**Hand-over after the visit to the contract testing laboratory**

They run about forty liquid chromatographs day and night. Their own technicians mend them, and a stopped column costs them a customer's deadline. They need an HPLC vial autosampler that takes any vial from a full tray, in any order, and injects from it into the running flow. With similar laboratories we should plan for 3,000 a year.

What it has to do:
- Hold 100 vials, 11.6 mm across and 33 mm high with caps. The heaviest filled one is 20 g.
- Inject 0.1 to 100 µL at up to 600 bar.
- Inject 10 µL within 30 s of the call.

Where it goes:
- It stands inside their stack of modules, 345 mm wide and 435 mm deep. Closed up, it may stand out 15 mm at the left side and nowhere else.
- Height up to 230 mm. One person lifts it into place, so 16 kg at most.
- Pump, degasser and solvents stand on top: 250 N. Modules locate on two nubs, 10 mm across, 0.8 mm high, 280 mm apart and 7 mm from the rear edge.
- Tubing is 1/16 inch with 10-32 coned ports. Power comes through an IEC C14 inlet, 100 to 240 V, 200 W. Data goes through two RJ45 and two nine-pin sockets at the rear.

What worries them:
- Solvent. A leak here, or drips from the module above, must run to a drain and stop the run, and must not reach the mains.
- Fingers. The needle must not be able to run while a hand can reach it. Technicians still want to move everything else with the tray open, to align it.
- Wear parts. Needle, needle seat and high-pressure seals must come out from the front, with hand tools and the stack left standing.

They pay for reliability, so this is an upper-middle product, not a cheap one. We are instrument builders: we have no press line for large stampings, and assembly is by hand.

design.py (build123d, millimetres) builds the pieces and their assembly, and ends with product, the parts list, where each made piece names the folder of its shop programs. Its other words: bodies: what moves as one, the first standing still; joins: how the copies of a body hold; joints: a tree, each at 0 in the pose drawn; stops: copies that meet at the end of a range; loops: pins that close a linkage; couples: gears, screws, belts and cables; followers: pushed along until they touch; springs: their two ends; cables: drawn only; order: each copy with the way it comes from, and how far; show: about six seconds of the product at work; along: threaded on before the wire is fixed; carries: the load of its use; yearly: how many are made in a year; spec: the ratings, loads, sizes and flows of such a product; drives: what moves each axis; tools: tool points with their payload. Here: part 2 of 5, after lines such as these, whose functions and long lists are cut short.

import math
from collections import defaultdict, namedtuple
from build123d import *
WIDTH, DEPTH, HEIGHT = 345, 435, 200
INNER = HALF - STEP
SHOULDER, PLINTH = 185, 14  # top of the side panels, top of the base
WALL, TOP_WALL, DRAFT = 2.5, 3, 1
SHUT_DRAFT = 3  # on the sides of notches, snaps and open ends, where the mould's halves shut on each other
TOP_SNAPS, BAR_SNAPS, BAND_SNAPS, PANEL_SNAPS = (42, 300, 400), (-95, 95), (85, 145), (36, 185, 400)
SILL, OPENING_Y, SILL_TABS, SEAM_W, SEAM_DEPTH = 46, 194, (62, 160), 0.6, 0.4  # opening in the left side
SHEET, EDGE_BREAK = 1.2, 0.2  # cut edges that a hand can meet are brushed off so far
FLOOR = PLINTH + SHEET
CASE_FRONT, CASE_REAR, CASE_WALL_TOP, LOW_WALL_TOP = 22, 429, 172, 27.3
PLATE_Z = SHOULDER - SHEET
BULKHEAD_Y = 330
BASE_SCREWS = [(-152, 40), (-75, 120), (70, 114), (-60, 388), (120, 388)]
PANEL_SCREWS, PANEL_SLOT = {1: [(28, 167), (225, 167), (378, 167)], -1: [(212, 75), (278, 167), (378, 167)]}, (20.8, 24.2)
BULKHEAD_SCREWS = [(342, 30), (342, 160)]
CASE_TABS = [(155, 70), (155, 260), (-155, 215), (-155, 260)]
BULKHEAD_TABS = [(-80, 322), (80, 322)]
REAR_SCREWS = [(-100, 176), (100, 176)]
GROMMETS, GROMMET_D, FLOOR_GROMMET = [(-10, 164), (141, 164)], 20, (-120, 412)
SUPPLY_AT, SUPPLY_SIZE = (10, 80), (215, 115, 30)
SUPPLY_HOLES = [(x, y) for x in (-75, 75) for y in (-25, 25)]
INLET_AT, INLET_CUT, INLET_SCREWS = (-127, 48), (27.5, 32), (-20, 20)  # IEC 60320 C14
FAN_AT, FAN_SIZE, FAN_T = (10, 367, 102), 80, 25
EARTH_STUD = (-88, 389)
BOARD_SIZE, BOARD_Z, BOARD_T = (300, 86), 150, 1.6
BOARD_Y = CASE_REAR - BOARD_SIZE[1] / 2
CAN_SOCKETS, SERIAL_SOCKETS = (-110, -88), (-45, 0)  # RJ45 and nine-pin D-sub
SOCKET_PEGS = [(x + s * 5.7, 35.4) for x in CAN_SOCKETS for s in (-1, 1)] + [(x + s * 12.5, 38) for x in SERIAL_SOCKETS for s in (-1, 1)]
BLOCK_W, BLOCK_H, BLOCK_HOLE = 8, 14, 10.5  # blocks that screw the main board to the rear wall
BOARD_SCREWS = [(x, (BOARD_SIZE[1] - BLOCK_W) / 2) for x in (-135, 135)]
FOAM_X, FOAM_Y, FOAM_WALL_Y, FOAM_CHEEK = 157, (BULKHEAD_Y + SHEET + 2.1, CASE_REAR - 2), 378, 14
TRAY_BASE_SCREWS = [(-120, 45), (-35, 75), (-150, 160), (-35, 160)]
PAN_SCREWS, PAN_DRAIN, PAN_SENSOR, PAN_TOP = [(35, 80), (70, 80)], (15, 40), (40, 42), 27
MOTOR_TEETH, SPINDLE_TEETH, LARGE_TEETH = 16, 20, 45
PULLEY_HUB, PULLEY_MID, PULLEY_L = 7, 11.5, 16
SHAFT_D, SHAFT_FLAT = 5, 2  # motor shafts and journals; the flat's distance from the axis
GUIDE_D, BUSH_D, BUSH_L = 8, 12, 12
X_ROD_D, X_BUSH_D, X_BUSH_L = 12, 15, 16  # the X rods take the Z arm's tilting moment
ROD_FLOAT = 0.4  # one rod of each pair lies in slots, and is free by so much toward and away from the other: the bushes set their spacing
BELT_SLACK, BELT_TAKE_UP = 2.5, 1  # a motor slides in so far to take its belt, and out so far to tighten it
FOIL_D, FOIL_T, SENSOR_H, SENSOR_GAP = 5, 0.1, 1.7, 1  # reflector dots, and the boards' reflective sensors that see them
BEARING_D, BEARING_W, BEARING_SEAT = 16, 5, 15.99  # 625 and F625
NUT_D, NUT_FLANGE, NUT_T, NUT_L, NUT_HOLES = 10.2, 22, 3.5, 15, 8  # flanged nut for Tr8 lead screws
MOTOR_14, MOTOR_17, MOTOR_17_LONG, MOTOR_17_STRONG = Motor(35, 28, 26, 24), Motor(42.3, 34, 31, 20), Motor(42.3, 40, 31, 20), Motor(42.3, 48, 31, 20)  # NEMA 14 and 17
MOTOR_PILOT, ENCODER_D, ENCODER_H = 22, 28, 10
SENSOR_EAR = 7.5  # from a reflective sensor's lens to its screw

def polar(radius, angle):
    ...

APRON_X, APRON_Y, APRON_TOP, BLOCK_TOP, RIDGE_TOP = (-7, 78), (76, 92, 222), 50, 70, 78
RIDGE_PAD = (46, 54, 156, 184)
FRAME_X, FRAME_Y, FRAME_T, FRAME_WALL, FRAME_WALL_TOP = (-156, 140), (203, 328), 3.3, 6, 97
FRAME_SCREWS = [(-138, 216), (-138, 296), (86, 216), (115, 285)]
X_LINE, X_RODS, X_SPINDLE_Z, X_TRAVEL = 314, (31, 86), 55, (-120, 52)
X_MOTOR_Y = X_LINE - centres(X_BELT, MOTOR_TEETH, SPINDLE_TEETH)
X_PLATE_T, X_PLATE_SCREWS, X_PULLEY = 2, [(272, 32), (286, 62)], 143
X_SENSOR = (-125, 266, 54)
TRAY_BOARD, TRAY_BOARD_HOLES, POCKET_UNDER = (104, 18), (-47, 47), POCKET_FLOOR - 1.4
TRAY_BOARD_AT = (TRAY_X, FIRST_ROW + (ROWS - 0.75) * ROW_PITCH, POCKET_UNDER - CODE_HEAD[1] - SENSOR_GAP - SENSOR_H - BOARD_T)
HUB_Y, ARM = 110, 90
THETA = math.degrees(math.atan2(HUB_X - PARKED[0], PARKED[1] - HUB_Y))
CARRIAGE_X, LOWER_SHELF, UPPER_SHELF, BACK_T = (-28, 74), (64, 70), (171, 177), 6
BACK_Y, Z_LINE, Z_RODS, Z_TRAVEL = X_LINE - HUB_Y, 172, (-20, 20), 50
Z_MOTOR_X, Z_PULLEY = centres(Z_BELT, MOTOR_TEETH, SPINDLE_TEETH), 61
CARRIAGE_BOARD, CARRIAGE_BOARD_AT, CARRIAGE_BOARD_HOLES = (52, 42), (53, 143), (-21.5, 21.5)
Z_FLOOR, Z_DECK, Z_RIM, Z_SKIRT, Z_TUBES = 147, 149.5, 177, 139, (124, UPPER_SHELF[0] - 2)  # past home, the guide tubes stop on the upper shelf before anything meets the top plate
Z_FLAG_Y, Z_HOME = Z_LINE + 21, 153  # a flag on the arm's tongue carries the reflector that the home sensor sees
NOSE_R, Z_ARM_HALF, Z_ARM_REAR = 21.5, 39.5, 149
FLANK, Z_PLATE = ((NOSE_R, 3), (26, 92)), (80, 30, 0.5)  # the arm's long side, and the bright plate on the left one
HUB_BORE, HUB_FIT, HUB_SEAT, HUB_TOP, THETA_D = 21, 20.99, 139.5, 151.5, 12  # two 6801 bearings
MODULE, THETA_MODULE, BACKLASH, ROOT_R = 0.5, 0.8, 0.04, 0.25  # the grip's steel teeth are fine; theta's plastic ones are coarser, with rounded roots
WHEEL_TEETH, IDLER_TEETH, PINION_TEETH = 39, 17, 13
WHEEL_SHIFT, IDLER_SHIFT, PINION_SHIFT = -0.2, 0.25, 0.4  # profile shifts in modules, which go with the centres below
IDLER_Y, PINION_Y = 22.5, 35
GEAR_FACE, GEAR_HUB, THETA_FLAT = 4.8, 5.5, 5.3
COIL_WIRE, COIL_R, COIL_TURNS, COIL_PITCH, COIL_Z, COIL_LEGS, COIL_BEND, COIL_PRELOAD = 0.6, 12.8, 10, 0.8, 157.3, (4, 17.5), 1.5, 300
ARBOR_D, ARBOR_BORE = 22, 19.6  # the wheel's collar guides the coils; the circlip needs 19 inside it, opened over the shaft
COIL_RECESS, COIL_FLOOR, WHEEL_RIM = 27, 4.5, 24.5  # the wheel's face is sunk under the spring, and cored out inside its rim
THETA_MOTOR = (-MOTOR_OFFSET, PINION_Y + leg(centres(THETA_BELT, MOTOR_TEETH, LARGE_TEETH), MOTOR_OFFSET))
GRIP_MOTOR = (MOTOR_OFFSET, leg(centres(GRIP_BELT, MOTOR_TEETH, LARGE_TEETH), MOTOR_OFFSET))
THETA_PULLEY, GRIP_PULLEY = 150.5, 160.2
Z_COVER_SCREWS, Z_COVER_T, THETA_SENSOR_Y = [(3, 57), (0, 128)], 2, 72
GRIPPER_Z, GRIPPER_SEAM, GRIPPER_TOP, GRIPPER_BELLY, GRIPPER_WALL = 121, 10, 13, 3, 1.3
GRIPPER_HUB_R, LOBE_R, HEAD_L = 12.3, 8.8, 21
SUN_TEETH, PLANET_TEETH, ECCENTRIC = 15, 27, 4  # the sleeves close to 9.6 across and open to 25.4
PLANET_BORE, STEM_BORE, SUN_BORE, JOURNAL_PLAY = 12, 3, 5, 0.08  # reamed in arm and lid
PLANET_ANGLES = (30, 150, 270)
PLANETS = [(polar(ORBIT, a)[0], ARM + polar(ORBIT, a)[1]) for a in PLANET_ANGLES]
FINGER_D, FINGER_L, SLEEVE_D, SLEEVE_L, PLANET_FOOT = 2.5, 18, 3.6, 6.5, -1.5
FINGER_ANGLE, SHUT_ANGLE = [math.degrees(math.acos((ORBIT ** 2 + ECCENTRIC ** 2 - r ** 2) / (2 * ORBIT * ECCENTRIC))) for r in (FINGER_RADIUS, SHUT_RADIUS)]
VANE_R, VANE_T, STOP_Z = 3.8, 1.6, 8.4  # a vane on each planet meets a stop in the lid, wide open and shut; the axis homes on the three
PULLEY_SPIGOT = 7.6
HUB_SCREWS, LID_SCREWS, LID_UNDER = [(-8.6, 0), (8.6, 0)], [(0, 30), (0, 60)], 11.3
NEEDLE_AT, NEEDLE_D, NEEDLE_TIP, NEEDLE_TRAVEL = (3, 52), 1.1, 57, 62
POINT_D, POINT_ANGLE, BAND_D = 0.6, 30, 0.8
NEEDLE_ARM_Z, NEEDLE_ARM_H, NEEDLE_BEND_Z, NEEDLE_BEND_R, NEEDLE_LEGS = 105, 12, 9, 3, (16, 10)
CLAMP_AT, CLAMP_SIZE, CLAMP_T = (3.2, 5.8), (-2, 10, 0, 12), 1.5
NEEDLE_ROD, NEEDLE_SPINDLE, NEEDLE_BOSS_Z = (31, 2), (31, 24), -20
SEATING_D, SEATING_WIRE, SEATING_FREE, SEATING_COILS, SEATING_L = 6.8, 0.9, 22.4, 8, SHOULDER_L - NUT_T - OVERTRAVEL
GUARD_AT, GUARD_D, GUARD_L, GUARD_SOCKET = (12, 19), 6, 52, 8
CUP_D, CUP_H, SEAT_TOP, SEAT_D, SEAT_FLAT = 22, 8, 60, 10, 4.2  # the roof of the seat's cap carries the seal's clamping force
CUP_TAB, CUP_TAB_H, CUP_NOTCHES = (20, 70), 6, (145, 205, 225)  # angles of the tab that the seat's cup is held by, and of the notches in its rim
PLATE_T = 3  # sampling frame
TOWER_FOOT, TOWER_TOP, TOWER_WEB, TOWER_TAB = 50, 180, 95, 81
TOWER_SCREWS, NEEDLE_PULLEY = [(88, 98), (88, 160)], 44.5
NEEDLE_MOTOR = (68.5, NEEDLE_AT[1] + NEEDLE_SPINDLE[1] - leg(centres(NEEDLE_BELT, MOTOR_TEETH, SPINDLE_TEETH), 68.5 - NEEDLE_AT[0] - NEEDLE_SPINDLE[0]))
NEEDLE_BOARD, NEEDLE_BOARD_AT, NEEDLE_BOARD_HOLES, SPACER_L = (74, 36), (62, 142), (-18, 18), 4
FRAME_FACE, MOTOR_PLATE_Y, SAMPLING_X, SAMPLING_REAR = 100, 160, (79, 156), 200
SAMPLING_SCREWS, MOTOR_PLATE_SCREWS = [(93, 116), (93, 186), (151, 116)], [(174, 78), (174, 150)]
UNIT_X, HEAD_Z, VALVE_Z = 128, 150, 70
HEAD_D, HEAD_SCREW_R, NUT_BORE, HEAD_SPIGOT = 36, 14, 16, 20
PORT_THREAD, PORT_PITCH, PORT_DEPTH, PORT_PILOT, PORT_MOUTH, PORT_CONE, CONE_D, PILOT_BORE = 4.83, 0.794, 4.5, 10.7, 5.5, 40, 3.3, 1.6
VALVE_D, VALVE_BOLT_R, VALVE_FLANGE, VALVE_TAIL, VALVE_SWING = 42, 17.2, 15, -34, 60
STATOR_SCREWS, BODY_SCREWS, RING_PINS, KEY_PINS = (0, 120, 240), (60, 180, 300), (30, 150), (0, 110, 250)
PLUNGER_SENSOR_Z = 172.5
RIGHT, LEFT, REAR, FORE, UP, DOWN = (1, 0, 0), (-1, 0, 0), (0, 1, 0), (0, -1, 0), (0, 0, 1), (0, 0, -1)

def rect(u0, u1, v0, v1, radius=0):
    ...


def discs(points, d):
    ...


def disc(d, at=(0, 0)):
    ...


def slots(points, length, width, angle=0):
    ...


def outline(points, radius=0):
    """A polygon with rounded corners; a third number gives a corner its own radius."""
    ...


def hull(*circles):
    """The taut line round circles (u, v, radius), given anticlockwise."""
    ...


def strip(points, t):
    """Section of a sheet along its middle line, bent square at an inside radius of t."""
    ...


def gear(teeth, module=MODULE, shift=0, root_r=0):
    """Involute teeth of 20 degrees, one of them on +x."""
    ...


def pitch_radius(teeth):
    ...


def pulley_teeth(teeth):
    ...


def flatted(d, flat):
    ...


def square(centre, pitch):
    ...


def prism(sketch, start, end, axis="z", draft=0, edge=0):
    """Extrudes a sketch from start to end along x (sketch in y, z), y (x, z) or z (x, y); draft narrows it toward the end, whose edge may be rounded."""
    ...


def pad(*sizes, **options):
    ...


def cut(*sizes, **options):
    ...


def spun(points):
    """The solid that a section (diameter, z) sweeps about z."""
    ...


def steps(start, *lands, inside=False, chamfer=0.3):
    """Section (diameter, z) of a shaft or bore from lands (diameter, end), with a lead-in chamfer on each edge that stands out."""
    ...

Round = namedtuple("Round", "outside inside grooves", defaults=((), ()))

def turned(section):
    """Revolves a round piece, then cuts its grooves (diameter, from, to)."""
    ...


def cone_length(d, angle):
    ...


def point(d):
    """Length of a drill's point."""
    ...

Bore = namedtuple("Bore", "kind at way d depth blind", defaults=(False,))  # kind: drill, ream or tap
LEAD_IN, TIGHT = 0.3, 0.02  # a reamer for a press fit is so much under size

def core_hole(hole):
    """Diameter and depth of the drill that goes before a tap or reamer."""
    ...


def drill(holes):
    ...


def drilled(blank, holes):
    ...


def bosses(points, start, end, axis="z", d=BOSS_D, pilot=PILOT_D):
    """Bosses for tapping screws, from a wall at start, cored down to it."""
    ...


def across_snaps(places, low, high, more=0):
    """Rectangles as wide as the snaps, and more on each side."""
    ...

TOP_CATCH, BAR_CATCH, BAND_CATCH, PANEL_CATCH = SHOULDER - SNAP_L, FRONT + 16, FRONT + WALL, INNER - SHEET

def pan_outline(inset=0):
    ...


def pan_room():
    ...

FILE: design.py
def make_leak_pan():
    with BuildPart() as pan:
        pad(pan_outline(), FLOOR, PAN_TOP, draft=DRAFT)
        for x, y in PAN_SCREWS:
            pad(rect(x - 6, x + 6, 70, y + 6, 3), FLOOR, FLOOR + 2)
        add(pan_room(), mode=Mode.SUBTRACT)
        pad(disc(4.8, PAN_DRAIN), FLOOR, 8, draft=0.6)
        pad(disc(9, PAN_DRAIN) - disc(6, PAN_DRAIN), FLOOR + 2, FLOOR + 3.5)  # a leak wets the sensor before it runs over this rim
        cut(disc(2.8, PAN_DRAIN), 8, FLOOR + 2, draft=0.6)
        pad(disc(7, PAN_SENSOR), FLOOR + 2, FLOOR + 7, draft=DRAFT)
        cut(disc(3.92, PAN_SENSOR), FLOOR + 7, FLOOR + 2)
        cut(rect(PAN_SENSOR[0] - 5, PAN_SENSOR[0], PAN_SENSOR[1] - 0.8, PAN_SENSOR[1] + 0.8), FLOOR + 7, FLOOR + 2, draft=DRAFT)  # lets the leak reach the sensor
        cut(discs(PAN_SCREWS, 4.5), FLOOR, FLOOR + 2)
    return pan.part


# Sheet case
FLOOR_NUTS = FRAME_SCREWS + SAMPLING_SCREWS + TRAY_BASE_SCREWS + PAN_SCREWS
CLINCH_HOLE = {3: 4.2, 4: 5.4}
REAR_VENTS = [(-127, z) for z in range(82, 132, 8)] + [(130, z) for z in range(34, 132, 8)]


def bent_case():
    side, floor, rear = INNER - SHEET / 2, PLINTH + SHEET / 2, CASE_REAR + SHEET / 2
    flat = INNER - 2 * SHEET
    with BuildPart() as case:
        pad(strip([(-side, CASE_WALL_TOP), (-side, floor), (side, floor), (side, CASE_WALL_TOP)], SHEET), CASE_FRONT, CASE_REAR - SHEET, "y")
        pad(strip([(CASE_REAR - 10, floor), (rear, floor), (rear, PLATE_Z - SHEET)], SHEET), 1 - flat, flat - 1, "x")
        cut(rect(0, OPENING_Y + 10, LOW_WALL_TOP, HEIGHT), -INNER, -flat, "x")
        for x, y in CASE_TABS:
            s = math.copysign(1, x)
            pad(strip([(s * side, CASE_WALL_TOP - 5), (s * side, PLATE_Z - SHEET / 2), (x - s * 5, PLATE_Z - SHEET / 2)], SHEET), y - 10, y + 10, "y")
        cut(discs(CASE_TABS, CLINCH_HOLE[3]), PLATE_Z - SHEET, PLATE_Z)
        cut(discs(FLOOR_NUTS, CLINCH_HOLE[4]) + discs(BASE_SCREWS, 3.4) + disc(8, PAN_DRAIN) + disc(GROMMET_D, FLOOR_GROMMET) + disc(4, EARTH_STUD), PLINTH, FLOOR)
        for s in (-1, 1):
            snaps = across_snaps(PANEL_SNAPS, *PANEL_SLOT, 0.5) + across_snaps(TOP_SNAPS, TOP_CATCH - 5, HEIGHT, 1)
            cut(discs(PANEL_SCREWS[s] + BULKHEAD_SCREWS, 3.4) + snaps, s * INNER, s * (INNER - SHEET), "x")
        x, z = INLET_AT
        openings = rect(x - INLET_CUT[0] / 2, x + INLET_CUT[0] / 2, z - INLET_CUT[1] / 2, z + INLET_CUT[1] / 2, 2) + discs([(x + u, z) for u in INLET_SCREWS] + REAR_SCREWS, CLINCH_HOLE[3])
        openings += discs([(SUPPLY_AT[0] + u, SUPPLY_AT[1] + v) for u, v in SUPPLY_HOLES], 4.5) + slots(REAR_VENTS, 22, 4)
        openings += discs([(u, BOARD_Z - BLOCK_HOLE) for u, _ in BOARD_SCREWS], 3.4)
        for places, w, h in ((CAN_SOCKETS, 17, 17), (SERIAL_SOCKETS, 32.5, 16)):
            openings += [rect(u - w / 2, u + w / 2, BOARD_Z + 1, BOARD_Z + 1 + h, 1) for u in places]
        cut(openings, CASE_REAR, CASE_REAR + SHEET, "y")
    return case.part


def brushed(piece):
    """Breaks the cut edges on a sheet piece's rearmost face."""
    with BuildPart() as part:
        add(piece)
        back = part.faces().filter_by(Axis.Y).sort_by(Axis.Y)[-1]
        bend = [edge for face in part.faces().filter_by(GeomType.CYLINDER) if abs(face.axis_of_rotation.direction.X) > 0.5 for edge in face.edges()]
        chamfer([edge for edge in back.edges() if not edge.is_closed and edge not in bend], EDGE_BREAK)
    return part.part


def make_case():
    return brushed(bent_case())


def make_bulkhead():
    side, face = INNER - 1.5 * SHEET, BULKHEAD_Y + SHEET / 2
    with BuildPart() as bulkhead:
        pad(strip([(-side, face + 19), (-side, face), (side, face), (side, face + 19)], SHEET), FLOOR + 2, CASE_WALL_TOP - 2)
        pad(strip([(face, FLOOR + 2), (face, PLATE_Z - SHEET / 2), (face - 14, PLATE_Z - SHEET / 2)], SHEET), 1.5 * SHEET - side, side - 1.5 * SHEET, "x")
        cut(discs(BULKHEAD_TABS, CLINCH_HOLE[3]), PLATE_Z - SHEET, PLATE_Z)
        cut(discs(BULKHEAD_SCREWS, CLINCH_HOLE[3]), -INNER, INNER, "x")
        cut(discs(GROMMETS, GROMMET_D) + slots([(FAN_AT[0] + u, FAN_AT[2] + v) for u in (-17, 17) for v in range(-28, 29, 8)], 30, 4), BULKHEAD_Y, BULKHEAD_Y + SHEET, "y")
    return bulkhead.part


def bent_top_plate():
    top, rear = SHOULDER - SHEET / 2, CASE_REAR + 1.5 * SHEET
    with BuildPart() as plate:
        pad(strip([(58, top), (rear, top), (rear, 170)], SHEET), 0.3 - INNER, INNER - 0.3, "x")  # carries the top cover's rim
        for side in (-1, 1):  # notches that locate its snaps
            cut(across_snaps(TOP_SNAPS[1:], PLATE_Z, SHOULDER, 0.4), side * INNER, side * (INNER - 4), "x")
        cut(rect(-INNER, 110, 40, 94, 3), PLATE_Z, SHOULDER)  # clears the needle station
        cut(discs(CASE_TABS + BULKHEAD_TABS, 3.4), PLATE_Z, SHOULDER)
        cut(discs(REAR_SCREWS, 3.4), CASE_REAR, DEPTH, "y")
    return plate.part


def make_top_plate():
    return brushed(bent_top_plate())


FOAM_SPLIT = BOARD_Z + BOARD_T


def lower_foam_rooms():
    """Board's seat, room for its leads, the fan's slot and the air's way."""
    x, y, z = FAN_AT
    seat = prism(rect(-BOARD_SIZE[0] / 2 - 0.4, BOARD_SIZE[0] / 2 + 0.4, BOARD_Y - BOARD_SIZE[1] / 2 - 0.4, DEPTH), FOAM_SPLIT, BOARD_Z, draft=SHUT_DRAFT)
    rests = [rect(x0, x1, BOARD_Y - 20, BOARD_Y - 12, 2) for x0, x1 in ((-120, -40), (60, 135))]
    leads = prism(rect(-146, 146, BOARD_Y - BOARD_SIZE[1] / 2 + 3, DEPTH) - rests, BOARD_Z, BOARD_Z - 4, draft=SHUT_DRAFT)
    slot = prism(rect(x - FAN_SIZE / 2 - 1, x + FAN_SIZE / 2 + 1, y - FAN_T - 1, y + 1), BOARD_Z - 4, z - FAN_SIZE / 2, draft=DRAFT)
    top = 33 + (FOAM_SPLIT - z + 35) * math.tan(math.radians(SHUT_DRAFT))
    duct = prism(outline([(x - top, FOAM_SPLIT, 0), (x - 33, z - 35), (x + 33, z - 35), (x + top, FOAM_SPLIT, 0)], 20), BULKHEAD_Y - 20, DEPTH + 20, "y")
    return seat + leads + slot + duct


def foam_outline(wall_y):
    near, far = FOAM_Y
    return outline([(-FOAM_X, near), (FOAM_X, near), (FOAM_X, far), (FOAM_X - FOAM_CHEEK, far), (FOAM_X - FOAM_CHEEK, wall_y), (FOAM_CHEEK - FOAM_X, wall_y), (FOAM_CHEEK - FOAM_X, far), (-FOAM_X, far)], 4)


def make_lower_foam():
    with BuildPart() as foam:
        pad(foam_outline(FOAM_WALL_Y), FOAM_SPLIT, FLOOR, draft=DRAFT)
        for room in lower_foam_rooms():
            add(room, mode=Mode.SUBTRACT)
        cut(rect(-INNER, -130, FOAM_WALL_Y + 5, DEPTH), FLOOR, 75, draft=DRAFT)  # room for the mains inlet
    return foam.part


FOAM_ROOF = PLATE_Z - 7


def upper_foam_rooms():
    hollow = prism(rect(-147, 147, BOARD_Y - BOARD_SIZE[1] / 2 + 2.5, DEPTH, 4), FOAM_SPLIT, FOAM_ROOF, draft=2)
    return hollow + [way for x, _ in GROMMETS for way in prism(rect(max(x - 18, -146), min(x + 18, FOAM_X + 5), BULKHEAD_Y - 2, BULKHEAD_Y + 22), FOAM_SPLIT, FOAM_ROOF, draft=2)]


def make_upper_foam():
    with BuildPart() as foam:
        pad(rect(-FOAM_X, FOAM_X, BULKHEAD_Y + SHEET, FOAM_Y[1], 4), FOAM_SPLIT, PLATE_Z, draft=2)
        for room in upper_foam_rooms():
            add(room, mode=Mode.SUBTRACT)
    return foam.part


def bare_board(size, holes):
    with BuildPart() as board:
        pad(rect(-size[0] / 2, size[0] / 2, -size[1] / 2, size[1] / 2), 0, BOARD_T)
        cut(discs([at if isinstance(at, tuple) else (at, 0) for at in holes], 3.2), 0, BOARD_T)
    return board.part


def make_main_board():
    return bare_board(BOARD_SIZE, SOCKET_PEGS + BOARD_SCREWS)


def make_tray_board():
    return bare_board(TRAY_BOARD, TRAY_BOARD_HOLES)


def make_carriage_board():
    return bare_board(CARRIAGE_BOARD, CARRIAGE_BOARD_HOLES)


def make_needle_board():
    return bare_board(NEEDLE_BOARD, NEEDLE_BOARD_HOLES)


# Transport
def apron(inset=0):
    """The bright platform beside the tray, with its block and ridge; with an inset, the room under it."""
    (left, right), (nose, near, far) = APRON_X, APRON_Y
    corners = [(left + inset, nose + inset), (20 - inset, nose + inset), (20 - inset, near + inset, 2 + inset), (right - inset, near + inset), (right - inset, far - inset), (left + inset, far - inset)]
    with BuildPart() as body:
        pad(outline(corners, 7 - inset), FLOOR, APRON_TOP - inset, draft=2, edge=4 - inset)
        pad(rect(left + 2 + inset, 18 - inset, nose + 5 + inset, 124 - inset, 7.5 - inset), APRON_TOP - 6, BLOCK_TOP - inset, draft=5, edge=4 - inset)
        pad(rect(4 + inset, right - 6 - inset, 104 + inset, 150 - inset, 8 - inset), APRON_TOP - 6, BLOCK_TOP - 2 - inset, draft=6, edge=4 - inset)
        pad(rect(3 + 1.15 * inset, right - 3 - 1.15 * inset, 128 + 1.15 * inset, far - 3 - 1.15 * inset, 24 - 1.15 * inset), APRON_TOP - 5, RIDGE_TOP - inset, draft=28, edge=5 - inset)
        if not inset:
            pad(rect(*RIDGE_PAD, 1.5), RIDGE_TOP - 2, RIDGE_TOP + 3, draft=3, edge=0.6)
    return body.part


def apron_window():
    """Side view of the opening in the ridge's left flank."""
    return rect(165.5, 195.5, 61, 72, 3.5)


def apron_room():
    return apron(3)


def end_wall(side):
    """An end wall of the frame: flat outside, drafted inside, with a raking front edge."""
    face = FRAME_X[side > 0]
    with BuildPart() as wall:
        pad(outline([(face, FLOOR), (face - side * (FRAME_WALL + 0.7), FLOOR), (face - side * (FRAME_WALL - 1.2), FRAME_WALL_TOP), (face, FRAME_WALL_TOP)]), 250, FRAME_Y[1], "y")
        add(prism(outline([(256, FLOOR), (FRAME_Y[1] - 0.6, FLOOR), (FRAME_Y[1] - 2, FRAME_WALL_TOP, 8), (292, FRAME_WALL_TOP, 8)]), face - 10, face + 10, "x"), mode=Mode.INTERSECT)
    return wall.part


TRAY_BOARD_SCREWS = [(TRAY_BOARD_AT[0] + u, TRAY_BOARD_AT[1]) for u in TRAY_BOARD_HOLES]
X_SENSOR_SCREW = (X_SENSOR[0] + SENSOR_EAR, X_SENSOR[1])
FRAME_HOLES = [Bore("ream", (x, X_LINE, z), way, d, FRAME_WALL + 1) for x, way in zip(FRAME_X, (RIGHT, LEFT)) for z, d in ((X_RODS[0], X_ROD_D), (X_RODS[1], X_ROD_D), (X_SPINDLE_Z, BEARING_SEAT))]
FRAME_HOLES += [Bore("tap", (FRAME_X[1], y, z), LEFT, 4, FRAME_WALL + 1) for y, z in X_PLATE_SCREWS]
FRAME_HOLES += [Bore("tap", (*at, TRAY_BOARD_AT[2]), DOWN, 3, TRAY_BOARD_AT[2] - FLOOR) for at in TRAY_BOARD_SCREWS] + [Bore("tap", (*X_SENSOR_SCREW, X_SENSOR[2]), DOWN, 3, 6, True)]


def cast_transport_frame():
    (left, right), (near, far), deck = FRAME_X, FRAME_Y, FLOOR + FRAME_T
    x, y, z = TRAY_BOARD_AT
    with BuildPart() as frame:
        pad(outline([(left + 0.5, near), (x - 54, near), (x - 54, y - 9), (x + 54, y - 9), (x + 54, near), (right - 0.5, near), (right - 0.5, far), (left + 0.5, far)], 3), FLOOR, deck, draft=2)
        for y0, end in ((near + 2, UNIT_X - 25), (254, right - 3)):  # ribs; the first ends short of the valve's motor
            pad(rect(left + 3, x - 6, y0, y0 + 3.2) + rect(x + 6, end, y0, y0 + 3.2), deck, deck + 11, draft=2.5)
        add([end_wall(-1), end_wall(1), apron()])
        add(apron_room(), mode=Mode.SUBTRACT)
        cut(apron_window(), 0, 25, "x", 2)
        pad(discs(TRAY_BOARD_SCREWS, 7), deck, z, draft=3)
        pad(disc(7, X_SENSOR_SCREW), deck, X_SENSOR[2], draft=1)
        cut(discs(FRAME_SCREWS, 4.8), deck, FLOOR, draft=3)
    return frame.part


def rod_slot(at, d, angle):
    return slots([at], d + 2 * ROD_FLOAT, d, angle)


def make_transport_frame():
    with BuildPart() as frame:
        add(cast_transport_frame())
        drill(FRAME_HOLES)
        cut(rod_slot((X_LINE, X_RODS[0]), X_ROD_D, 90), *FRAME_X, "x")  # the lower rod floats
    return frame.part


def belt_slots(points, d, toward):
    """Slots along a belt; toward is the angle at which the driven pulley lies."""
    u, v = polar((BELT_SLACK - BELT_TAKE_UP) / 2, toward)
    return slots([(x + u, y + v) for x, y in points], d + BELT_SLACK + BELT_TAKE_UP, d, toward)


def motor_seat(at, motor, toward):
    return belt_slots([at], MOTOR_PILOT + 0.5, toward) + belt_slots(square(at, motor.pitch), 3.4, toward)

def make_x_motor_plate():
    with BuildPart() as plate:
        pad(rect(X_MOTOR_Y - MOTOR_17.side / 2, 296, 24, X_SPINDLE_Z + 23, 3), 0, X_PLATE_T)  # with the belt taken up, it stays nearly 3 behind the valve's motor
        seat = (X_MOTOR_Y, X_SPINDLE_Z)
        cut(disc(MOTOR_PILOT + 0.2, seat) + discs(square(seat, MOTOR_17.pitch), 3.4) + belt_slots(X_PLATE_SCREWS, 4.5, 180), 0, X_PLATE_T)
    return plate.part


Z_MOTOR, Z_MOTOR_SEAT = (Z_MOTOR_X, Z_LINE), (Z_MOTOR_X + 1.5 - BELT_SLACK, Z_LINE)  # its holes are 3 too large, under large washers, so that it slides
CARRIAGE_L = CARRIAGE_X[1] - CARRIAGE_X[0]
CARRIAGE_HOLES = [Bore("ream", (CARRIAGE_X[0], BACK_Y, z), RIGHT, X_BUSH_D, CARRIAGE_L) for z in X_RODS]
CARRIAGE_HOLES += [Bore("tap", (CARRIAGE_X[1], BACK_Y + v, X_SPINDLE_Z), LEFT, 3, 7, True) for v in (-NUT_HOLES, NUT_HOLES)]
CARRIAGE_HOLES += [Bore("ream", (x, Z_LINE, z), way, d, 6) for z, way in ((UPPER_SHELF[1], DOWN), (LOWER_SHELF[0], UP)) for x, d in ((Z_RODS[0], GUIDE_D), (Z_RODS[1], GUIDE_D), (0, BEARING_SEAT))]
CARRIAGE_HOLES += [Bore("drill", (*at, LOWER_SHELF[0]), UP, d, 6) for at, d in [(Z_MOTOR_SEAT, MOTOR_PILOT + 3)] + [(p, 6) for p in square(Z_MOTOR_SEAT, MOTOR_17.pitch)]]
CARRIAGE_HOLES += [Bore("tap", (SENSOR_EAR, BACK_Y + BACK_T / 2, Z_HOME), FORE, 3, BACK_T)]
CARRIAGE_HOLES += [Bore("tap", (CARRIAGE_BOARD_AT[0], BACK_Y + BACK_T / 2, CARRIAGE_BOARD_AT[1] + u), FORE, 3, BACK_T) for u in CARRIAGE_BOARD_HOLES]


def carriage_section():
    front, back = BACK_Y - BACK_T / 2, BACK_Y + BACK_T / 2
    with BuildSketch() as section:
        add(outline([(front, X_RODS[0], 0), (back, X_RODS[0], 0), (back, UPPER_SHELF[1], 4), (Z_LINE - 12, UPPER_SHELF[1]), (Z_LINE - 12, UPPER_SHELF[0]), (front, UPPER_SHELF[0], 3),
                     (front, LOWER_SHELF[1], 1), (Z_LINE - 22, LOWER_SHELF[1]), (Z_LINE - 22, LOWER_SHELF[0]), (front, LOWER_SHELF[0], 0)], 0.8))
        add(discs([(BACK_Y, z) for z in X_RODS], X_BUSH_D + 6))
        add(slots([(BACK_Y, X_SPINDLE_Z)], 23.4, 15.4))
        add(discs([(BACK_Y, z) for z in X_RODS], X_BUSH_D - 0.7) + disc(NUT_D + 0.3, (BACK_Y, X_SPINDLE_Z)), mode=Mode.SUBTRACT)
    return section.sketch


def make_x_carriage():
    with BuildPart() as carriage:
        pad(carriage_section(), *CARRIAGE_X, "x")
        drill(CARRIAGE_HOLES)
        cut(rod_slot((Z_RODS[0], Z_LINE), GUIDE_D, 0), LOWER_SHELF[0], UPPER_SHELF[1])  # the left rod floats
    return carriage.part


def z_arm_outline(inset=0):
    nose, wide, rear = NOSE_R - inset, Z_ARM_HALF - inset, Z_ARM_REAR - inset
    (_, near), (waist, far) = FLANK
    side = [(nose, -nose, nose - 1), (nose, near, 0), (waist - inset, far + inset / 3, 6 + inset), (wide, 104 + inset / 2, 6 - inset), (wide, rear, 4.5 - inset)]
    return outline(side + [(-x, y, r) for x, y, r in side[::-1]])


Z_TUBE_AT = [(x, Z_LINE) for x in Z_RODS]
Z_NUT_SCREWS = [(0, Z_LINE + v) for v in (-NUT_HOLES, NUT_HOLES)]
PIN_BOSS_Z, THETA_SENSOR_Z = 141, 144
Z_ARM_HOLES = [Bore("ream", (0, y, HUB_TOP), DOWN, d - TIGHT, HUB_TOP - PIN_BOSS_Z) for y, d in ((IDLER_Y, 3), (PINION_Y, 4))]
Z_ARM_HOLES += [Bore("ream", (*at, Z_TUBES[1]), DOWN, BUSH_D, Z_TUBES[1] - Z_TUBES[0]) for at in Z_TUBE_AT]
Z_ARM_HOLES += [Bore("tap", (*at, Z_DECK), DOWN, 3, Z_DECK - THETA_SENSOR_Z) for at in Z_NUT_SCREWS + [(SENSOR_EAR, THETA_SENSOR_Y)]]
Z_ARM_HOLES += [Bore("tap", (*at, Z_RIM), DOWN, 2.5, 6, True) for at in Z_COVER_SCREWS]


def cast_z_arm():
    with BuildPart() as arm:
        for rim, floor in ((Z_RIM, Z_DECK), (Z_SKIRT, Z_FLOOR)):
            pad(z_arm_outline(), Z_FLOOR, rim, draft=DRAFT)
            cut(z_arm_outline(3 - abs(rim - floor) * math.tan(math.radians(1.5))), rim, floor, draft=1.5)
        pad(outline([(-22, Z_ARM_REAR - 2, 0), (22, Z_ARM_REAR - 2, 0), (22, Z_LINE + 6), (7, Z_LINE + 14), (7, Z_FLAG_Y), (-7, Z_FLAG_Y), (-7, Z_LINE + 14), (-22, Z_LINE + 6)], 2), Z_FLOOR, Z_DECK)
        pad(rect(-4.5, 4.5, Z_FLAG_Y - 2.6, Z_FLAG_Y, 0.8), Z_DECK, Z_HOME + FOIL_D / 2 + 1, draft=DRAFT)  # the home flag
        for end, rib in zip(Z_TUBES, (Z_SKIRT, Z_TUBES[1] - 2)):  # guide tubes and their ribs
            pad(discs(Z_TUBE_AT, BUSH_D + 5), Z_FLOOR, end, draft=DRAFT)
            for x in Z_RODS:
                pad(rect(x - 1.6, x + 1.6, Z_ARM_REAR - 1.8, Z_LINE - 6), Z_FLOOR, rib, draft=1.5)
        for end in (HUB_SEAT - 1.2, HUB_TOP):  # the theta bearings' boss
            pad(disc(HUB_BORE + 6), Z_FLOOR, end, draft=2)
        for end in (PIN_BOSS_Z, HUB_TOP):
            pad(discs([(0, IDLER_Y), (0, PINION_Y)], 7), Z_FLOOR, end, draft=2)
        pad(discs(Z_NUT_SCREWS + [(SENSOR_EAR, THETA_SENSOR_Y)], 6.4), Z_FLOOR, THETA_SENSOR_Z, draft=3)
        pad(discs(Z_COVER_SCREWS, 6.6), Z_DECK, Z_RIM, draft=1.2)
        face = COIL_R + COIL_WIRE / 2 - 0.4
        pad(rect(COIL_LEGS[1] - 4.5, NOSE_R - 1.5, face, face + 3.4, 1), Z_DECK, COIL_TOP + 1.3, draft=1.4)  # the theta spring's leg bears on this rib
        cut(disc(HUB_BORE - 0.6), HUB_TOP, HUB_SEAT + 0.3, draft=2)
        cut(disc(HUB_BORE - 2.8), HUB_SEAT + 0.3, Z_SKIRT - 2, draft=2)
        for end, length in zip(Z_TUBES, (Z_FLOOR - Z_TUBES[0], Z_TUBES[1] - Z_FLOOR)):
            cut(discs(Z_TUBE_AT, BUSH_D - 1.6 + 2 * length * math.tan(math.radians(1.3))), end, Z_FLOOR, draft=1.3)
        cut(motor_seat(THETA_MOTOR, MOTOR_14, -90) + motor_seat(GRIP_MOTOR, MOTOR_14, -90), Z_FLOOR, Z_DECK, draft=-3)
        cut(disc(NUT_D + 0.5, (0, Z_LINE)), Z_DECK, THETA_SENSOR_Z, draft=2)
    return arm.part


def make_z_arm():
    with BuildPart() as arm:
        add(cast_z_arm())
        add(spun([(0, HUB_TOP), (HUB_FIT + 2 * LEAD_IN, HUB_TOP), (HUB_FIT, HUB_TOP - LEAD_IN), (HUB_FIT, HUB_SEAT), (0, HUB_SEAT)]), mode=Mode.SUBTRACT)
        drill(Z_ARM_HOLES)
    return arm.part


def make_z_arm_plate():
    length, high, t = Z_PLATE
    with BuildPart() as plate:
        pad(rect(-length / 2, length / 2, -high / 2, high / 2, 2), 0, t)
    return plate.part


CLUSTER_H = 14


def make_z_arm_cover():
    with BuildPart() as cover:
        pad(z_arm_outline(0.5), Z_RIM, Z_RIM + Z_COVER_T, edge=0.8)
        cut(discs(Z_COVER_SCREWS, 2.9), Z_RIM, Z_RIM + Z_COVER_T)
        pad(disc(7, (0, PINION_Y)), Z_RIM, HUB_TOP + CLUSTER_H + 0.3, draft=DRAFT)  # steadies the cluster wheel's pin
        cut(disc(4.3, (0, PINION_Y)), HUB_TOP + CLUSTER_H + 0.3, Z_RIM, draft=0.6)
        pad(disc(8) - disc(5), Z_RIM, GRIP_PULLEY + PULLEY_L + 0.2)  # keeps the grip shaft down
    return cover.part


FLANGE_Z, FLANGE_T, CIRCLIP_Z = GRIPPER_Z + GRIPPER_TOP, 4, HUB_TOP + GEAR_HUB
THETA_SHAFT = Round(steps(FLANGE_Z - 1.5, (11, FLANGE_Z), (24, FLANGE_Z + FLANGE_T), (14.5, HUB_SEAT), (THETA_D, GRIP_PULLEY - 0.1)),
                    steps(FLANGE_Z - 1.5, (8, GRIP_PULLEY - 0.1), inside=True), [(11.5, CIRCLIP_Z, CIRCLIP_Z + 1.1)])  # groove for DIN 471 12
THETA_SHAFT_HOLES = [Bore("tap", (*at, FLANGE_Z), UP, 2.5, FLANGE_T) for at in HUB_SCREWS]


def make_theta_shaft():
    with BuildPart() as shaft:
        turned(THETA_SHAFT)
        cut(rect(THETA_FLAT, THETA_D, -THETA_D, THETA_D), HUB_TOP, GRIP_PULLEY)
        drill(THETA_SHAFT_HOLES)
    return shaft.part


GRIP_SHAFT_Z = (GRIPPER_Z + GRIPPER_BELLY, GRIP_PULLEY + PULLEY_L - 1)
GRIP_SHAFT = Round(steps(GRIP_SHAFT_Z[0], (SHAFT_D - 0.03, GRIP_SHAFT_Z[1])))
GRIP_SHAFT_FLATS = [(GRIP_SHAFT_Z[0], GRIPPER_Z + LID_UNDER), (GRIP_PULLEY + 1, GRIP_PULLEY + PULLEY_HUB)]


def make_grip_shaft():
    with BuildPart() as shaft:
        turned(GRIP_SHAFT)
        for flat in GRIP_SHAFT_FLATS:
            cut(rect(SHAFT_FLAT, SHAFT_D, -SHAFT_D, SHAFT_D), *flat)
    return shaft.part


COIL_TOP = COIL_Z + COIL_TURNS * COIL_PITCH
COIL_FOOT, COIL_END, ARBOR_TOP = Vector(-COIL_BEND, COIL_R, COIL_Z - COIL_LEGS[0]), Vector(COIL_LEGS[1], COIL_R, COIL_TOP), COIL_TOP + 1 - HUB_TOP


def make_theta_spring():
    with BuildPart() as spring:
        pad(disc(2 * COIL_R + COIL_WIRE + 0.04) - disc(2 * COIL_R - COIL_WIRE - 0.04), COIL_Z - COIL_WIRE / 2 - 0.02, COIL_TOP + COIL_WIRE / 2 + 0.02)
        with BuildLine() as foot:
            FilletPolyline(COIL_FOOT, (-COIL_BEND, COIL_R, COIL_Z), (0.1, COIL_R, COIL_Z), radius=COIL_BEND)
        with BuildSketch(Plane(COIL_FOOT)):
            Circle(COIL_WIRE / 2)
        sweep(path=foot.line)
        pad(disc(COIL_WIRE, (COIL_R, COIL_TOP)), 0, COIL_LEGS[1], "x")
    return spring.part


WHEEL_MOUTH, WHEEL_DRILL = 13, 10  # the bore's countersink, and the drill that takes out the skin across it


def wheel_mouth():
    return spun([(0, 0), (WHEEL_MOUTH, 0), (WHEEL_DRILL, (WHEEL_MOUTH - WHEEL_DRILL) / 2), (0, (WHEEL_MOUTH - WHEEL_DRILL) / 2)])


def make_theta_wheel():
    foot = COIL_FOOT.rotate(Axis.Z, -THETA)
    with BuildPart() as wheel:
        pad(gear(WHEEL_TEETH, THETA_MODULE, WHEEL_SHIFT, ROOT_R), 0.5, 0.5 + GEAR_FACE)
        cut(disc(COIL_RECESS), 0.5 + GEAR_FACE, COIL_FLOOR, draft=2)
        cut(disc(WHEEL_RIM) - disc(4.6, (foot.X, foot.Y)), COIL_FLOOR, 2.7, draft=2)
        pad(disc(14.8), 0, 0.5)
        pad(disc(ARBOR_D), 2.7, ARBOR_TOP, draft=DRAFT)
        cut(disc(ARBOR_BORE), ARBOR_TOP, 2.7, draft=DRAFT)
        pad(disc(16), 2.7, GEAR_HUB, draft=DRAFT)
        cut(disc(COIL_WIRE + 0.2, (foot.X, foot.Y)), 0.5, COIL_FLOOR)
        cut(flatted(THETA_D - 0.08, THETA_FLAT - 0.04), 0, GEAR_HUB)
        add(wheel_mouth(), mode=Mode.SUBTRACT)
    return wheel.part


def moulded_theta_wheel():
    """A skin fills the bore's mouth, and feeds the wheel evenly from its middle."""
    with BuildPart() as wheel:
        add(make_theta_wheel())
        add(wheel_mouth())
    return wheel.part


IDLER_HOLES = [Bore("ream", (0, 0, GEAR_HUB + 0.2), DOWN, 3.03, GEAR_HUB + 0.2)]
IDLER_HUB, IDLER_RIM, IDLER_CORING = 5.6, 7.7, 0.8  # both faces are cored out between hub and rim


def moulded_theta_idler():
    with BuildPart() as idler:
        pad(gear(IDLER_TEETH, THETA_MODULE, IDLER_SHIFT, ROOT_R), 0.5, 0.5 + GEAR_FACE)
        for face, way in ((0.5, 1), (0.5 + GEAR_FACE, -1)):
            cut(disc(IDLER_RIM), face, face + way * IDLER_CORING, draft=2)
        pad(disc(IDLER_HUB), 0, GEAR_HUB + 0.2)
        cut(disc(2.5), 0, GEAR_HUB - 0.6)  # the skin over it takes the gate, and is drilled out
    return idler.part


def make_theta_idler():
    return drilled(moulded_theta_idler(), IDLER_HOLES)


CLUSTER_FLANGE = (5.9, 7.2)


def make_cluster_wheel():
    """Belt pulley and pinion in one"""
    with BuildPart() as wheel:
        pad(gear(PINION_TEETH, THETA_MODULE, PINION_SHIFT, ROOT_R), 0, CLUSTER_FLANGE[0])
        pad(disc(2 * pitch_radius(LARGE_TEETH) + 2.5), *CLUSTER_FLANGE)
        pad(pulley_teeth(LARGE_TEETH), CLUSTER_FLANGE[1], CLUSTER_H)
        cut(disc(23.5) - disc(7.8), CLUSTER_H, CLUSTER_FLANGE[1] + 0.6, draft=DRAFT, edge=1)
        cut(disc(4.3), 0, CLUSTER_H / 2, draft=0.5)
        cut(disc(4.3), CLUSTER_H, CLUSTER_H / 2, draft=0.5)
    return wheel.part


def gripper_outline(inset=0):
    return hull((0, 0, GRIPPER_HUB_R - inset), *[(x, y, LOBE_R - inset) for x, y in PLANETS[:2]])


HEAD_FLOOR, BELLY_FLOOR, PLANET_GEAR = 2, GRIPPER_BELLY + 1.5, (2.1, 5.1)


def gripper_rooms():
    head = gripper_outline(GRIPPER_WALL) & rect(-20, 20, ARM - HEAD_L + 2, ARM + 20)
    return [room for shape, floor in ((gripper_outline(GRIPPER_WALL), BELLY_FLOOR), (head, HEAD_FLOOR)) for room in prism(shape, GRIPPER_SEAM, floor, draft=0.6, edge=GRIPPER_WALL / 2)]


def journal_holes(planet, z, way, depth):
    return [Bore("ream", (*at, z), way, d, depth) for at, d in [(at, planet) for at in PLANETS] + [((0, ARM), SUN_BORE)]]


GRIPPER_ARM_HOLES, GRIPPER_LID_HOLES = journal_holes(PLANET_BORE, HEAD_FLOOR, DOWN, HEAD_FLOOR), journal_holes(STEM_BORE, LID_UNDER, UP, GRIPPER_TOP - LID_UNDER)


def cored(holes):
    return Sketch([disc(hole.d - 0.6, hole.at[:2]) for hole in holes])


def moulded_gripper_arm():
    with BuildPart() as arm:
        pad(gripper_outline(), GRIPPER_SEAM, 0, draft=DRAFT, edge=0.8)
        cut(rect(-20, 20, -20, ARM - HEAD_L), 0, GRIPPER_BELLY, draft=DRAFT)
        for room in gripper_rooms():
            add(room, mode=Mode.SUBTRACT)
        pad(discs(HUB_SCREWS, 5.2), BELLY_FLOOR, GRIPPER_SEAM, draft=0.6)
        pad(discs(LID_SCREWS, 6.8) - discs(LID_SCREWS, 4.7), BELLY_FLOOR, BELLY_FLOOR + 1)  # locate the lid by its bosses
        cut(discs(HUB_SCREWS, 2.9), GRIPPER_BELLY, GRIPPER_SEAM)
        cut(discs(LID_SCREWS, 2.5) + disc(PULLEY_SPIGOT + 0.3), GRIPPER_BELLY, BELLY_FLOOR)
        cut(cored(GRIPPER_ARM_HOLES), 0, HEAD_FLOOR)
    return arm.part


def make_gripper_arm():
    return drilled(moulded_gripper_arm(), GRIPPER_ARM_HOLES)


def grip_stops():
    """All round each planet's stem but where its vane swings; a flat lets the belt pass."""
    swing = (Rot(0, 0, -SHUT_ANGLE) * rect(-9, 9, -9, VANE_T / 2)) & rect(-9, 9, -9, VANE_T / 2)
    stop = disc(2 * VANE_R + 0.8) - disc(5.6) - swing - rect(-9, 9, VANE_R, 9)
    return [Location((*at, 0), (0, 0, angle)) * stop for at, angle in zip(PLANETS, PLANET_ANGLES)]


def moulded_gripper_lid():
    with BuildPart() as lid:
        pad(gripper_outline(), GRIPPER_SEAM + 0.5, GRIPPER_TOP, draft=DRAFT, edge=1)
        pad(gripper_outline(0.5), GRIPPER_SEAM, GRIPPER_SEAM + 0.5)  # leaves a groove at the seam
        cut(gripper_outline(GRIPPER_WALL + 0.2), GRIPPER_SEAM, LID_UNDER)
        pad(discs(HUB_SCREWS, 5), LID_UNDER, GRIPPER_SEAM)
        for stop in grip_stops():
            pad(stop, LID_UNDER, STOP_Z)
        bosses(LID_SCREWS, LID_UNDER, BELLY_FLOOR, d=4.4, pilot=1.8)
        cut(discs(HUB_SCREWS, 2.9) + disc(11.1) + cored(GRIPPER_LID_HOLES), GRIPPER_SEAM, GRIPPER_TOP)
    return lid.part


def make_gripper_lid():
    return drilled(moulded_gripper_lid(), GRIPPER_LID_HOLES)


SUN_FLANGE = (5.3, 6.2)


def make_sun_wheel():
    """Hollow, with a funnel on top, so that the needle passes through it into the vial"""
    with BuildPart() as sun:
        pad(disc(SUN_BORE - JOURNAL_PLAY), 0, GRIPPER_TOP)
        pad(gear(SUN_TEETH), PLANET_GEAR[0], SUN_FLANGE[0])
        pad(disc(12), *SUN_FLANGE)
        pad(pulley_teeth(MOTOR_TEETH), SUN_FLANGE[1], LID_UNDER - 0.2)
        add(spun([(0, GRIPPER_TOP), (4.1, GRIPPER_TOP), (3.2, GRIPPER_TOP - 1.2), (3, 0), (0, 0)]), mode=Mode.SUBTRACT)
    return sun.part


SPIGOT_D, SPIGOT_L = 2, 5


def make_planet_wheel():
    with BuildPart() as planet:
        pad(disc(PLANET_BORE - JOURNAL_PLAY), PLANET_FOOT, PLANET_GEAR[0])
        pad(gear(PLANET_TEETH), *PLANET_GEAR)
        pitch, low = MODULE * PLANET_TEETH, PLANET_GEAR[0]
        add(spun([(pitch, low), (pitch + 2, low), (pitch + 2, low + 1)]), mode=Mode.SUBTRACT)  # the tips clear the radius at the foot of the arm's wall
        cut(disc(PLANET_BORE - 2.6) - disc(4.6, (ECCENTRIC, 0)), PLANET_FOOT, PLANET_GEAR[0] - 0.6)
        pad(disc(3.9), PLANET_GEAR[1], LID_UNDER - 0.2, draft=0.6)
        pad(rect(-VANE_R, 0, -VANE_T / 2 - 0.03, VANE_T / 2 + 0.03), PLANET_GEAR[1], LID_UNDER - 0.2, draft=0.5)
        pad(disc(STEM_BORE - JOURNAL_PLAY), LID_UNDER - 0.2, GRIPPER_TOP)
        cut(disc(SPIGOT_D - 0.06, (ECCENTRIC, 0)), PLANET_FOOT, PLANET_GEAR[1])
    return planet.part


def make_arm_pulley():
    """Its spigot stands in the arm's floor, so that the grip shaft finds its bore and slides in."""
    with BuildPart() as pulley:
        pad(disc(PULLEY_SPIGOT), GRIPPER_BELLY - 0.5, BELLY_FLOOR + 0.1)
        pad(disc(11.6), BELLY_FLOOR + 0.1, SUN_FLANGE[1])
        pad(pulley_teeth(MOTOR_TEETH), SUN_FLANGE[1], LID_UNDER - 0.2)
        cut(flatted(SHAFT_D + 0.05, SHAFT_FLAT + 0.04), 0, LID_UNDER)
        add(spun([(0, LID_UNDER - 0.2), (SHAFT_D + 1.2, LID_UNDER - 0.2), (2 * SHAFT_FLAT, LID_UNDER - 1.3), (0, LID_UNDER - 1.3)]), mode=Mode.SUBTRACT)
    return pulley.part


FINGER = Round(steps(-FINGER_L, (FINGER_D, 0), (SPIGOT_D, SPIGOT_L), chamfer=0.3))  # the spigot is knurled


def make_finger():
    with BuildPart() as finger:
        turned(FINGER)
    return finger.part


def make_finger_sleeve():
    with BuildPart() as sleeve:
        pad(disc(SLEEVE_D), SLEEVE_L, 0, edge=0.5)
        cut(disc(FINGER_D - 0.1), SLEEVE_L, 0.8)
    return sleeve.part


# Needle station
def from_needle(at):
    return NEEDLE_AT[0] + at[0], NEEDLE_AT[1] + at[1]


TOWER_HOLES = [Bore("ream", (*from_needle(at), z), way, d, PLATE_T) for z, way in ((TOWER_TOP + PLATE_T, DOWN), (TOWER_FOOT - PLATE_T, UP)) for at, d in ((NEEDLE_ROD, GUIDE_D), (NEEDLE_SPINDLE, BEARING_SEAT))]
TOWER_HOLES += [Bore("tap", (TOWER_WEB + PLATE_T, NEEDLE_BOARD_AT[0], NEEDLE_BOARD_AT[1] + v), LEFT, 3, PLATE_T) for v in NEEDLE_BOARD_HOLES]
TOWER_HOLES += [Bore("drill", (x, FRAME_FACE, z), FORE, 3.4, PLATE_T) for x, z in TOWER_SCREWS]


def bent_needle_tower():
    t, web, rear = PLATE_T, TOWER_WEB + PLATE_T / 2, 88.5
    with BuildPart() as tower:
        pad(strip([(-6, TOWER_FOOT - t / 2), (web, TOWER_FOOT - t / 2), (web, TOWER_TOP + t / 2), (22, TOWER_TOP + t / 2)], t), 38, rear, "y")
        cut(rect(-10, 22, 70, 100, 3), TOWER_FOOT - t, TOWER_FOOT)  # clears the apron
        cut(rect(0, 110, 30, 46), TOWER_TOP - 2 * t, TOWER_TOP + t)  # clears the funnel's shelf
        pad(strip([(web, rear - 5), (web, FRAME_FACE - t / 2), (TOWER_TAB, FRAME_FACE - t / 2)], t), TOWER_FOOT + 10, TOWER_TOP - 10)
        belt = Vector(from_needle(NEEDLE_SPINDLE)) - Vector(NEEDLE_MOTOR)
        cut(motor_seat(NEEDLE_MOTOR, MOTOR_17_LONG, math.degrees(math.atan2(belt.Y, belt.X))), TOWER_FOOT - t, TOWER_FOOT)
        cut(Pos(*NEEDLE_AT) * flatted(SEAT_D + 0.15, SEAT_FLAT + 0.1), TOWER_FOOT - t, TOWER_FOOT)  # holds the seat against a spanner
    return tower.part


def make_needle_tower():
    return drilled(bent_needle_tower(), TOWER_HOLES)


NEEDLE_FACE, NEEDLE_DECK = 0.2 - NEEDLE_D / 2, 2.5  # the needle stands proud of the face, so the clamp bears on it
NEEDLE_NUT_SCREWS = [(NEEDLE_SPINDLE[0] + u, NEEDLE_SPINDLE[1]) for u in (-NUT_HOLES, NUT_HOLES)]
NEEDLE_ARM_HOLES = [Bore("ream", (*NEEDLE_ROD, NEEDLE_ARM_H), DOWN, BUSH_D + 0.03, NEEDLE_ARM_H - NEEDLE_BOSS_Z)] + [Bore("tap", (*at, 0), UP, 3, 10) for at in NEEDLE_NUT_SCREWS]
FLAG_X, FLAG_Y = TOWER_WEB - SPACER_L - BOARD_T - SENSOR_H - SENSOR_GAP - FOIL_T - NEEDLE_AT[0], 4


def needle_slot():
    """Side view of the needle where it lies in the arm."""
    r = NEEDLE_D / 2 + 0.05
    return outline([(-r, -1), (r, -1), (r, NEEDLE_BEND_Z - r, NEEDLE_BEND_R - r), (14, NEEDLE_BEND_Z - r), (14, NEEDLE_BEND_Z + r), (-r, NEEDLE_BEND_Z + r, NEEDLE_BEND_R + r)])


def moulded_needle_arm():
    with BuildPart() as arm:
        pad(outline([(-3, NEEDLE_FACE - 0.3), (11, NEEDLE_FACE - 0.3), (11, 3), (45, 3), (45, 35.5), (26, 35.5), (6.5, 23), (-3, 5)], 1.5), 0, NEEDLE_ARM_H, draft=DRAFT)  # the gripper passes the slanted rear corner
        cut(outline([(0.6, 3.8), (8, 3.8), (10, 5.4), (42.7, 5.4), (42.7, 33.2), (26.5, 33.2), (8.5, 21.7)], 1.5), NEEDLE_ARM_H, NEEDLE_DECK, draft=DRAFT, edge=1.2)
        pad(rect(43, FLAG_X - 1, 3, 5.4), 0, NEEDLE_ARM_H, draft=DRAFT)  # flag for the two sensors
        pad(rect(FLAG_X - 2.3, FLAG_X + 0.1, FLAG_Y - 4, FLAG_Y + 3), 0, NEEDLE_ARM_H, draft=DRAFT)
        for end in (NEEDLE_BOSS_Z, NEEDLE_ARM_H):
            pad(disc(BUSH_D + 5, NEEDLE_ROD), 0, end, draft=0.6)
        for end in (NEEDLE_BOSS_Z, NEEDLE_ARM_H):
            cut(disc(BUSH_D - 0.55 + abs(end) * 2 * math.tan(math.radians(0.5)), NEEDLE_ROD), end, 0, draft=0.5)
        pad(disc(GUARD_D + 5, GUARD_AT), NEEDLE_DECK, GUARD_SOCKET + 2, draft=DRAFT)
        cut(disc(GUARD_D + 0.2, GUARD_AT), 0, GUARD_SOCKET, draft=0.5)
        pad(disc(6.4, NEEDLE_NUT_SCREWS[0]) + slots([(NEEDLE_NUT_SCREWS[1][0] + 1, NEEDLE_SPINDLE[1])], 8.4, 6.4), NEEDLE_DECK, 10, draft=DRAFT)
        cut(discs(NEEDLE_NUT_SCREWS, 2.2), 0, 10, draft=0.5)
        cut(disc(NUT_D + 0.6, NEEDLE_SPINDLE), 10, 0, draft=0.6)
        cut(rect(-4, 12, -1, 13), -2, NEEDLE_FACE, "y")  # clamp face
        cut(needle_slot(), -1, NEEDLE_D / 2, "y")
        cut(disc(3.5, CLAMP_AT), -1, 4.5, "y")
    return arm.part


def make_needle_arm():
    return drilled(moulded_needle_arm(), NEEDLE_ARM_HOLES)


NEEDLE_BORE, POINT_L = 0.2, cone_length(NEEDLE_D - POINT_D, POINT_ANGLE)


def make_needle():
    tip, (across, forward) = NEEDLE_TIP - NEEDLE_ARM_Z, NEEDLE_LEGS
    with BuildPart() as needle:
        with BuildLine() as path:
            FilletPolyline((0, 0, tip), (0, 0, NEEDLE_BEND_Z), (across, 0, NEEDLE_BEND_Z), (across, -forward, NEEDLE_BEND_Z), radius=NEEDLE_BEND_R)
        with BuildSketch(Plane.XY.offset(tip)):
            Circle(NEEDLE_D / 2)
            Circle(NEEDLE_BORE / 2, mode=Mode.SUBTRACT)
        sweep(path=path.line)
        add(spun([(POINT_D, tip), (2 * NEEDLE_D - POINT_D, tip), (2 * NEEDLE_D - POINT_D, tip + 2 * POINT_L)]), mode=Mode.SUBTRACT)  # the point that seals in the seat
    return needle.part


def make_needle_clamp():
    with BuildPart() as clamp:
        pad(rect(*CLAMP_SIZE, 1), 0, CLAMP_T)
        cut(disc(2.9, CLAMP_AT), 0, CLAMP_T)
    return clamp.part


GUARD = Round(steps(-GUARD_L, (GUARD_D, GUARD_SOCKET), chamfer=0.5))


def make_needle_guard():
    with BuildPart() as guard:
        turned(GUARD)
    return guard.part


def cup_room():
    return spun([(0, CUP_H), (CUP_D - 3, CUP_H), (CUP_D - 4, 2), (0, 2)])


def cup_notches():
    return [notch for angle in CUP_NOTCHES for notch in prism(Rot(0, 0, angle) * rect(CUP_D / 2 - 3, CUP_D / 2 + 1, -0.9, 0.9), CUP_H, CUP_H - 1, draft=10)]


def make_seat_adapter():
    with BuildPart() as cup:
        add(spun([(0, 0), (CUP_D - 1, 0), (CUP_D, CUP_H), (0, CUP_H)]))
        add(cup_room(), mode=Mode.SUBTRACT)
        add(cup_notches(), mode=Mode.SUBTRACT)
        pad((disc(CUP_D) - disc(CUP_D - 3)) & outline([(0, 0), *[polar(CUP_D, angle) for angle in CUP_TAB]]), CUP_H, CUP_H + CUP_TAB_H, draft=DRAFT)
        cut(disc(SEAT_D + 0.2), 0, 2)
    return cup.part


def make_seating_spring():
    return ring(SEATING_D - 2 * SEATING_WIRE, SEATING_D, SEATING_L)


PORT_DRILL, PORT_DRILLED = core_hole(Bore("tap", None, None, PORT_THREAD, PORT_DEPTH))
CONE_DEPTH = PORT_DRILLED + point(PORT_DRILL - CONE_D)


def port(at, way, passage, d):
    """Cuts a 10-32 port: chamfer, thread, cone, the flat-bottomed pilot for the tube's end, and the passage."""
    section = [(0, -1), (PORT_MOUTH, -1), (PORT_MOUTH, 0), (PORT_THREAD, cone_length(PORT_MOUTH - PORT_THREAD, 60)), (PORT_THREAD, PORT_DEPTH), (PORT_DRILL, PORT_DEPTH), (PORT_DRILL, PORT_DRILLED), (CONE_D, CONE_DEPTH),
               (PILOT_BORE, CONE_DEPTH + cone_length(CONE_D - PILOT_BORE, PORT_CONE)), (PILOT_BORE, PORT_PILOT), (d, PORT_PILOT), (d, passage), (0, passage)]
    add(Plane(at, z_dir=way) * spun(section), mode=Mode.SUBTRACT)


# The cap clamps a PEEK seal in the steel seat, which takes the fitting's load; heights are measured from the tower's foot
SEAT_HEAD, SEAT_CONE = SEAT_TOP - TOWER_FOOT, NEEDLE_TIP - TOWER_FOOT - cone_length(POINT_D, POINT_ANGLE)  # the apex of the cone that the needle seals in

NEEDLE_SEAL_D, NEEDLE_SEAL_Z, SEAT_BORE, SEAT_PORT, SEAT_FLANGE = 4, (5.4, 7.7), 0.4, 4 - PORT_PILOT, 2.8
CAP_THREAD, CAP_PITCH, CAP_Z, CAP_FLATS, SEAT_THREAD, SEAT_END = 8, 0.5, 3.2, 11, (4.3, 6.5), 7.5
SEAT = Round(steps(SEAT_PORT, (SEAT_D - 0.05, 2), (12, SEAT_FLANGE), (CAP_THREAD, SEAT_THREAD[1]), (7, SEAT_END), chamfer=0.2), [(NEEDLE_SEAL_D, NEEDLE_SEAL_Z[0]), (NEEDLE_SEAL_D, SEAT_END)],
             [(8, -PLATE_T - 1.1, -PLATE_T), (7.2, SEAT_FLANGE, SEAT_THREAD[0])])
CAP_DEPTH, CAP_HOLE = SEAT_THREAD[1] + 0.2, 1.6
CAP = Round([(CAP_FLATS, CAP_Z), (12.7, CAP_Z + 0.5), (12.7, SEAT_HEAD - 1.4), (9, SEAT_HEAD)],
            [(CAP_THREAD, CAP_Z), (CAP_THREAD, CAP_DEPTH), (CAP_THREAD - CAP_PITCH, CAP_DEPTH), (CAP_THREAD - CAP_PITCH, NEEDLE_SEAL_Z[1]), (CAP_HOLE, NEEDLE_SEAL_Z[1]), (CAP_HOLE, SEAT_HEAD - 1), (CAP_HOLE + 2, SEAT_HEAD)])


def make_needle_seat():
    with BuildPart() as seat:
        turned(SEAT)
        cut(rect(SEAT_FLAT, SEAT_D, -SEAT_D, SEAT_D), SEAT_PORT, 2)
        port((0, 0, SEAT_PORT), UP, NEEDLE_SEAL_Z[0] - SEAT_PORT, SEAT_BORE)
    return seat.part


def make_seat_cap():
    with BuildPart() as cap:
        turned(CAP)
        with BuildSketch(Plane.XY.offset(CAP_Z)):
            RegularPolygon(CAP_FLATS / 2, 6, major_radius=False)
        extrude(amount=SEAT_HEAD - CAP_Z, mode=Mode.INTERSECT)
    return cap.part


# Sampling frame
def on_valve(angles, radius=VALVE_BOLT_R):
    return [polar(radius, a) for a in angles]


SIDE_WALL = SAMPLING_X[0]
HEAD_SCREWS = [(-HEAD_SCREW_R, 0), (HEAD_SCREW_R, 0)]
SAMPLING_HOLES = [Bore("tap", (x, FRAME_FACE, z), REAR, 3, PLATE_T) for x, z in TOWER_SCREWS]
SAMPLING_HOLES += [Bore("drill", (UNIT_X + u, FRAME_FACE, HEAD_Z), REAR, 4.3, PLATE_T) for u, _ in HEAD_SCREWS]
SAMPLING_HOLES += [Bore("tap", (UNIT_X + u, FRAME_FACE, VALVE_Z + v), REAR, 3, PLATE_T) for u, v in on_valve(BODY_SCREWS)]
SAMPLING_HOLES += [Bore("tap", (UNIT_X + SENSOR_EAR, FRAME_FACE, PLUNGER_SENSOR_Z), REAR, 3, PLATE_T)] + [Bore("tap", (SIDE_WALL, y, z), RIGHT, 3, PLATE_T) for y, z in MOTOR_PLATE_SCREWS]
